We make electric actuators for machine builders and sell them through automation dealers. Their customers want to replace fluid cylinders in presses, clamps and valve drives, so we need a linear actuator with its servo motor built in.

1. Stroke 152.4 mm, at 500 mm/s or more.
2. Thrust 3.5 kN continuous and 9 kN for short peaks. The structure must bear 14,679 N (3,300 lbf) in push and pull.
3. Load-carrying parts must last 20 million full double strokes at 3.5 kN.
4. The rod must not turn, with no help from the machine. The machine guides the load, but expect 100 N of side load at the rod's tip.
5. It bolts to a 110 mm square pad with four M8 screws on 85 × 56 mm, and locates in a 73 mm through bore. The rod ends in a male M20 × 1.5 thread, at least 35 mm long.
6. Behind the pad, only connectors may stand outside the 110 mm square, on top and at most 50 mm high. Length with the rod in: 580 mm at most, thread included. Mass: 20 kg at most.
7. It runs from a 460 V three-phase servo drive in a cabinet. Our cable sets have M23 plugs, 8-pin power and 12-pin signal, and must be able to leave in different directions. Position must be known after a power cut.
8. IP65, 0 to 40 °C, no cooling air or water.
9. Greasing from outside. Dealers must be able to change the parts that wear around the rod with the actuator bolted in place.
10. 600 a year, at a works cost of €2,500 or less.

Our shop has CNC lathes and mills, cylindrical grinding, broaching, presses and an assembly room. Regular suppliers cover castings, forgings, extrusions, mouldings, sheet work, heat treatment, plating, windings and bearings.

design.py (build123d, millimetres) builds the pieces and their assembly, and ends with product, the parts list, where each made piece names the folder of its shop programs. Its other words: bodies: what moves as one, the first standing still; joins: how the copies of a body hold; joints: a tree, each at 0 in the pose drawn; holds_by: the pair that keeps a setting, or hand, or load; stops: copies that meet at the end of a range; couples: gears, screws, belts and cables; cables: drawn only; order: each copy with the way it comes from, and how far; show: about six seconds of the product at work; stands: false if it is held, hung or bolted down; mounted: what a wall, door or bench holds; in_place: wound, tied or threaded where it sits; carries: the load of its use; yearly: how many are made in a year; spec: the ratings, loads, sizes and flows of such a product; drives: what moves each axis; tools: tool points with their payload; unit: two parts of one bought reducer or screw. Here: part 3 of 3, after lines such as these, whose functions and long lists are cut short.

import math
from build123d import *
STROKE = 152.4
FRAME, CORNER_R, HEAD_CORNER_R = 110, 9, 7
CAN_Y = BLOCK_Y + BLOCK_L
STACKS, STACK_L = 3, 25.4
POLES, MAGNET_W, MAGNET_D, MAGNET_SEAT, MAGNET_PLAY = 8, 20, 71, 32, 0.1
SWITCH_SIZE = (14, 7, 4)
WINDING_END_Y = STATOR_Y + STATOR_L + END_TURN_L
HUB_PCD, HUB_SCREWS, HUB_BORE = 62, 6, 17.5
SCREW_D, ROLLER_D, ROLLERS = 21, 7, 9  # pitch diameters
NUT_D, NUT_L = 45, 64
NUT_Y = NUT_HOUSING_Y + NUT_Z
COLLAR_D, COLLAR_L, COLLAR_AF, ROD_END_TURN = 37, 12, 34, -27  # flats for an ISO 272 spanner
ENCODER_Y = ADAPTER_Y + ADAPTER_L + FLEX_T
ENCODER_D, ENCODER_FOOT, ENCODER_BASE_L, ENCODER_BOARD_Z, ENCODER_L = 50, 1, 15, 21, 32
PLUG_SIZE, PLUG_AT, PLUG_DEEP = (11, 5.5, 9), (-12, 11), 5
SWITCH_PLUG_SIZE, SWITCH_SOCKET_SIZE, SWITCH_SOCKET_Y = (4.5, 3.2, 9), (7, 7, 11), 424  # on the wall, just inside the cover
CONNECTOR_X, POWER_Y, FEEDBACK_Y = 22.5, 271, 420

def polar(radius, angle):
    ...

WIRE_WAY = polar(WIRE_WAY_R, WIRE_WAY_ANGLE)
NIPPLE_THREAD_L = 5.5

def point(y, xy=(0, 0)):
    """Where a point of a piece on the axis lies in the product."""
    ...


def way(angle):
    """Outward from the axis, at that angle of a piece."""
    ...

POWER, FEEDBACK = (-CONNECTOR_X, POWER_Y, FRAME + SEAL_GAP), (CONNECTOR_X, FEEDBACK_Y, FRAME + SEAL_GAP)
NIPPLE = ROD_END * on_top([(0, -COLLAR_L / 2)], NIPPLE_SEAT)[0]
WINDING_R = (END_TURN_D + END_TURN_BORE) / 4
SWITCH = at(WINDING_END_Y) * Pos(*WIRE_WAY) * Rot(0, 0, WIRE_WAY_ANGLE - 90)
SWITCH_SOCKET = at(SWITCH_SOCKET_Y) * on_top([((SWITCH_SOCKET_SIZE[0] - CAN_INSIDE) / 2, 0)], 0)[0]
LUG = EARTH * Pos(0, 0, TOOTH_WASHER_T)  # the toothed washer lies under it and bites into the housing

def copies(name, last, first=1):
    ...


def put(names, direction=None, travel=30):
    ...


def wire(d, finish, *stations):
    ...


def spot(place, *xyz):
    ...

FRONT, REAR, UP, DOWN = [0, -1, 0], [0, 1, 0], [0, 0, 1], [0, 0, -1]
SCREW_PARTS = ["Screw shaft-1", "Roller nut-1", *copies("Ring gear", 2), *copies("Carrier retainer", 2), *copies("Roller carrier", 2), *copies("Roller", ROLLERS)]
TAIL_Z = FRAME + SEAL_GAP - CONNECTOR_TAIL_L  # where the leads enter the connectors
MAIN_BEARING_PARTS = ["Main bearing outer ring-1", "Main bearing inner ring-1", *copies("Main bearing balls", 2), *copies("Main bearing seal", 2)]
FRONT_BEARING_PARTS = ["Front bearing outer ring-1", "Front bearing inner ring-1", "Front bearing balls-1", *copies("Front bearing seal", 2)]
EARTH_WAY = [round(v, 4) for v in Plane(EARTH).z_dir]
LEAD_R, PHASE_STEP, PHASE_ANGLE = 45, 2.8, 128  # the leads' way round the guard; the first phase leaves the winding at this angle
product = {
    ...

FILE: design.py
    # Motor rail: 3 x 460 V from the cabinet's servo drive, 6.5 A rated and 19 A peak, through the power connector and three 1.5 mm2 leads to the star winding.
    # Earth: the power connector's earth pin, by a 2.5 mm2 lead, to a screw of its own on a bare spot face of the motor housing, which holds the stator.
    # These four leads lie wholly in the motor housing, where the lead guard keeps them and their spare length from the rotor.
    # Encoder rail: 7 to 12 V, 80 mA, from the drive through the feedback connector; one 8-core lead carries it with sine, cosine and data to the encoder's plug.
    # Thermal switch: 24 V, 10 mA, from the drive's motor-temperature input, through the feedback connector, a two-pin plug inside the cover and two leads through the block.
    # The cabinet holds the fuses, and its drive limits the current and trips on the thermal switch.
    # The cabinet's stop button works the drive's safe-torque-off input, which cuts the motor rail. This version has no brake and no fan.
    "cables": [
        *[wire(2.4, colour, ([POWER[0] + 2, POWER_Y + k * PHASE_STEP, TAIL_Z], DOWN), (point(POWER_Y + k * PHASE_STEP, polar(LEAD_R, 77)), way(180)),
               (point(POWER_Y + k * PHASE_STEP, polar(LEAD_R, PHASE_ANGLE + 12 * k - 12)), way(PHASE_ANGLE + 12 * k + 78)),
               (point(WINDING_END_Y, polar(WINDING_R, PHASE_ANGLE + 14 * k)), FRONT))
          for k, colour in enumerate(("brown plastic", "black plastic", "grey plastic"))],
        wire(2.6, "#9ac31c plastic", ([POWER[0] - 3.5, POWER_Y + 2, TAIL_Z], DOWN), *[(point(POWER_Y + 3, polar(LEAD_R, a)), way(a - 90)) for a in (35, 5)],
             (spot(LUG, 14, 0, 2.2), DOWN)),
        *[wire(1.3, "white plastic", (spot(SWITCH, side, 0, SWITCH_SIZE[2]), REAR), (point(CAN_Y + 25, (WIRE_WAY[0], side)), REAR),
               (point(SWITCH_SOCKET_Y - 12, (WIRE_WAY[0] - side, -16)), REAR), (spot(SWITCH_SOCKET, -side, 0, PLUG_DEEP - SWITCH_PLUG_SIZE[2]), UP)) for side in (-1, 1)],
        *[wire(1.3, "white plastic", (spot(SWITCH_SOCKET, side, 0, SWITCH_SOCKET_SIZE[2]), UP), ([FEEDBACK[0] + 4.5 - side, FEEDBACK_Y + 2, TAIL_Z], UP)) for side in (-1, 1)],
        wire(3.5, "grey plastic", (point(ENCODER_Y + ENCODER_L - PLUG_DEEP + PLUG_SIZE[2], PLUG_AT), REAR), ([FEEDBACK[0] - 1, FEEDBACK_Y + 2, TAIL_Z], UP)),
    ],
    "order": [
        {"group": "rod", "steps": [
            put("Nut housing-1"), put("Grease tube-1", FRONT), put("Thrust tube-1", FRONT, 220), put("Set screw-1", UP, 15),
            put(SCREW_PARTS, REAR, 250), put("Nut key-1", UP, 15), put("Locking cap-1", REAR, 110), put("Taper key-1", way(0), 15)]},
        {"group": "hub", "steps": [put("Rotor hub-1"), put("Bumper-2", FRONT)]},
        # The finished rotor is balanced with a half key, to grade G2.5 at 3500 rpm, by drilling into its front land and its flange.
        {"group": "rotor", "steps": [
            put("Rotor tube-1"), *[put(f"Magnet-{k + 1}", way(360 * (k // STACKS) / POLES), 15) for k in range(POLES * STACKS)],
            {"put": ["Magnet band-1"], "in_place": "wound"}, put("@hub", REAR), put(copies("Hub screw", HUB_SCREWS), REAR)]},
        # The motor is wired through its open rear end, and tested for earth bond and insulation, before it meets the rotor.
        {"group": "motor", "steps": [
            put("Motor housing-1"), put(["Stator stack-1", "Stator winding-1"], REAR, 160), put("Thermal switch-1", REAR, 50),
            put("Connector seal-1", UP), put(["Power connector base-1", "Power connector ring-1"], UP), put(copies("Connector screw", 4), UP), put("Power connector elbow-1", UP),
            put("Tooth washer-1", EARTH_WAY, 50), put("Earth lug-1", EARTH_WAY, 50), put("Earth screw-1", EARTH_WAY, 50), put("Lead guard-1", REAR, 45),
            put("Vent seal-1", way(0)), put("Vent-1", way(0))]},
        {"group": "head", "steps": [
            put("Front head-1"), put(copies("Thread insert", 4), FRONT), put("Cartridge dowel-1", FRONT, 45), put("Bumper-1", REAR, 35), put("Wave spring-1", REAR),
            put("Housing O-ring-1", REAR)]},
        {"group": "cartridge", "steps": [put("Cartridge-1"), put("Wiper-1", REAR, 35), put("Liner-1", REAR), put("Cartridge O-ring-1", REAR)]},
        {"group": "rod end", "steps": [put("Rod end-1"), put("Grease plug-1", REAR), put("Rod end O-ring-1", REAR)]},
        {"group": "encoder", "steps": [
            put(["Encoder body-1", "Encoder hub-1", "Encoder board-1", "Encoder cap-1"]), put("Flex mount-1", FRONT), put(copies("Flex mount screw", 2), FRONT)]},
        {"group": "cover", "steps": [put("Rear cover-1"), put(copies("Dowel", 4, 3), FRONT)]},
        {"group": "can", "steps": [put("Encoder housing-1"), put("Cover gasket-1", FRONT), put("Cover gasket-2", REAR), put("Switch socket-1", REAR)]},
        put("Bearing block-1"),
        put(MAIN_BEARING_PARTS, FRONT, 70),
        put("Bearing shim-1", FRONT, 40), put("Circlip-1", FRONT, 40), put("Housing O-ring-2", FRONT), put(copies("Dowel", 2), REAR),
        put("@rotor", FRONT, 70), put("@rod", FRONT, 360), put("Thrust washer-1", REAR, 50), put("Locknut-1", REAR, 50),
        # On a fixture: the housing rides on a slide, and a mandrel through the stator holds the rotor's front journal against the magnets' pull.
        # It halts 50 short, while the switch's plug is passed through the block; the slack is drawn out behind.
        put("@motor", FRONT, 320),
        put(FRONT_BEARING_PARTS, FRONT, 70),
        put("@head", FRONT, 70), put(copies("Lock washer", 4), FRONT), put(copies("Tie screw", 4), FRONT, 330),
        put("@cartridge", FRONT, 45), put(copies("Sealing ring", 3), FRONT), put(copies("Cartridge screw", 3), FRONT, 55),
        put("@rod end", FRONT, 50), put("Grease nipple-1", way(90 + ROD_END_TURN)), put("Nipple cap-1", way(90 + ROD_END_TURN)),
        put("Encoder adapter-1", REAR, 45), put(copies("Adapter screw", 4), REAR, 45),
        put("@encoder", REAR), put("Encoder screw-1", REAR, 40), put(copies("Flex mount screw", 4, 3), REAR, 45),
        put("@can", REAR, 70), put("Connector seal-2", UP),
        put(["Feedback connector base-1", "Feedback connector ring-1"], UP), put(copies("Connector screw", 8, 5), UP), put("Feedback connector elbow-1", UP),
        put("Encoder plug-1", REAR, 40), {"put": ["Switch plug-1"], "path": [[0, 0, -8], [0, 30, 0]]},
        put("@cover", REAR), put(copies("Cover screw", 4), REAR, 125), put(copies("Dust cap", 2), FRONT),
    ],
    "show": [
        {"move": {"rod": 130}, "seconds": 1.2}, {"move": {"rod": STROKE}, "seconds": 1.2}, {"move": {"rod": 90}, "seconds": 0.8},
        {"move": {"rod": STROKE}, "seconds": 1.2}, {"move": {"rod": 0}, "seconds": 1.6},
    ],
    "spec": {
        "size": [FRAME, 513, 150], "grams": 16700, "volts": 460, "ip": 65,
        "mates": [["Rod end-1", "M20x1.5"], ["Thread insert-1", "M8"]],
        "loads": [{"on": "Rod end-1", "newtons": 14679, "way": FRONT}],
        "flows": [{"of": "grease", "in": spot(NIPPLE, 0, 0, -NIPPLE_THREAD_L / 2),
                   "out": point(NUT_Y + NUT_L / 2, polar((SCREW_D + ROLLER_D) / 2, 180 / ROLLERS)), "bore": 1}],
    },
}
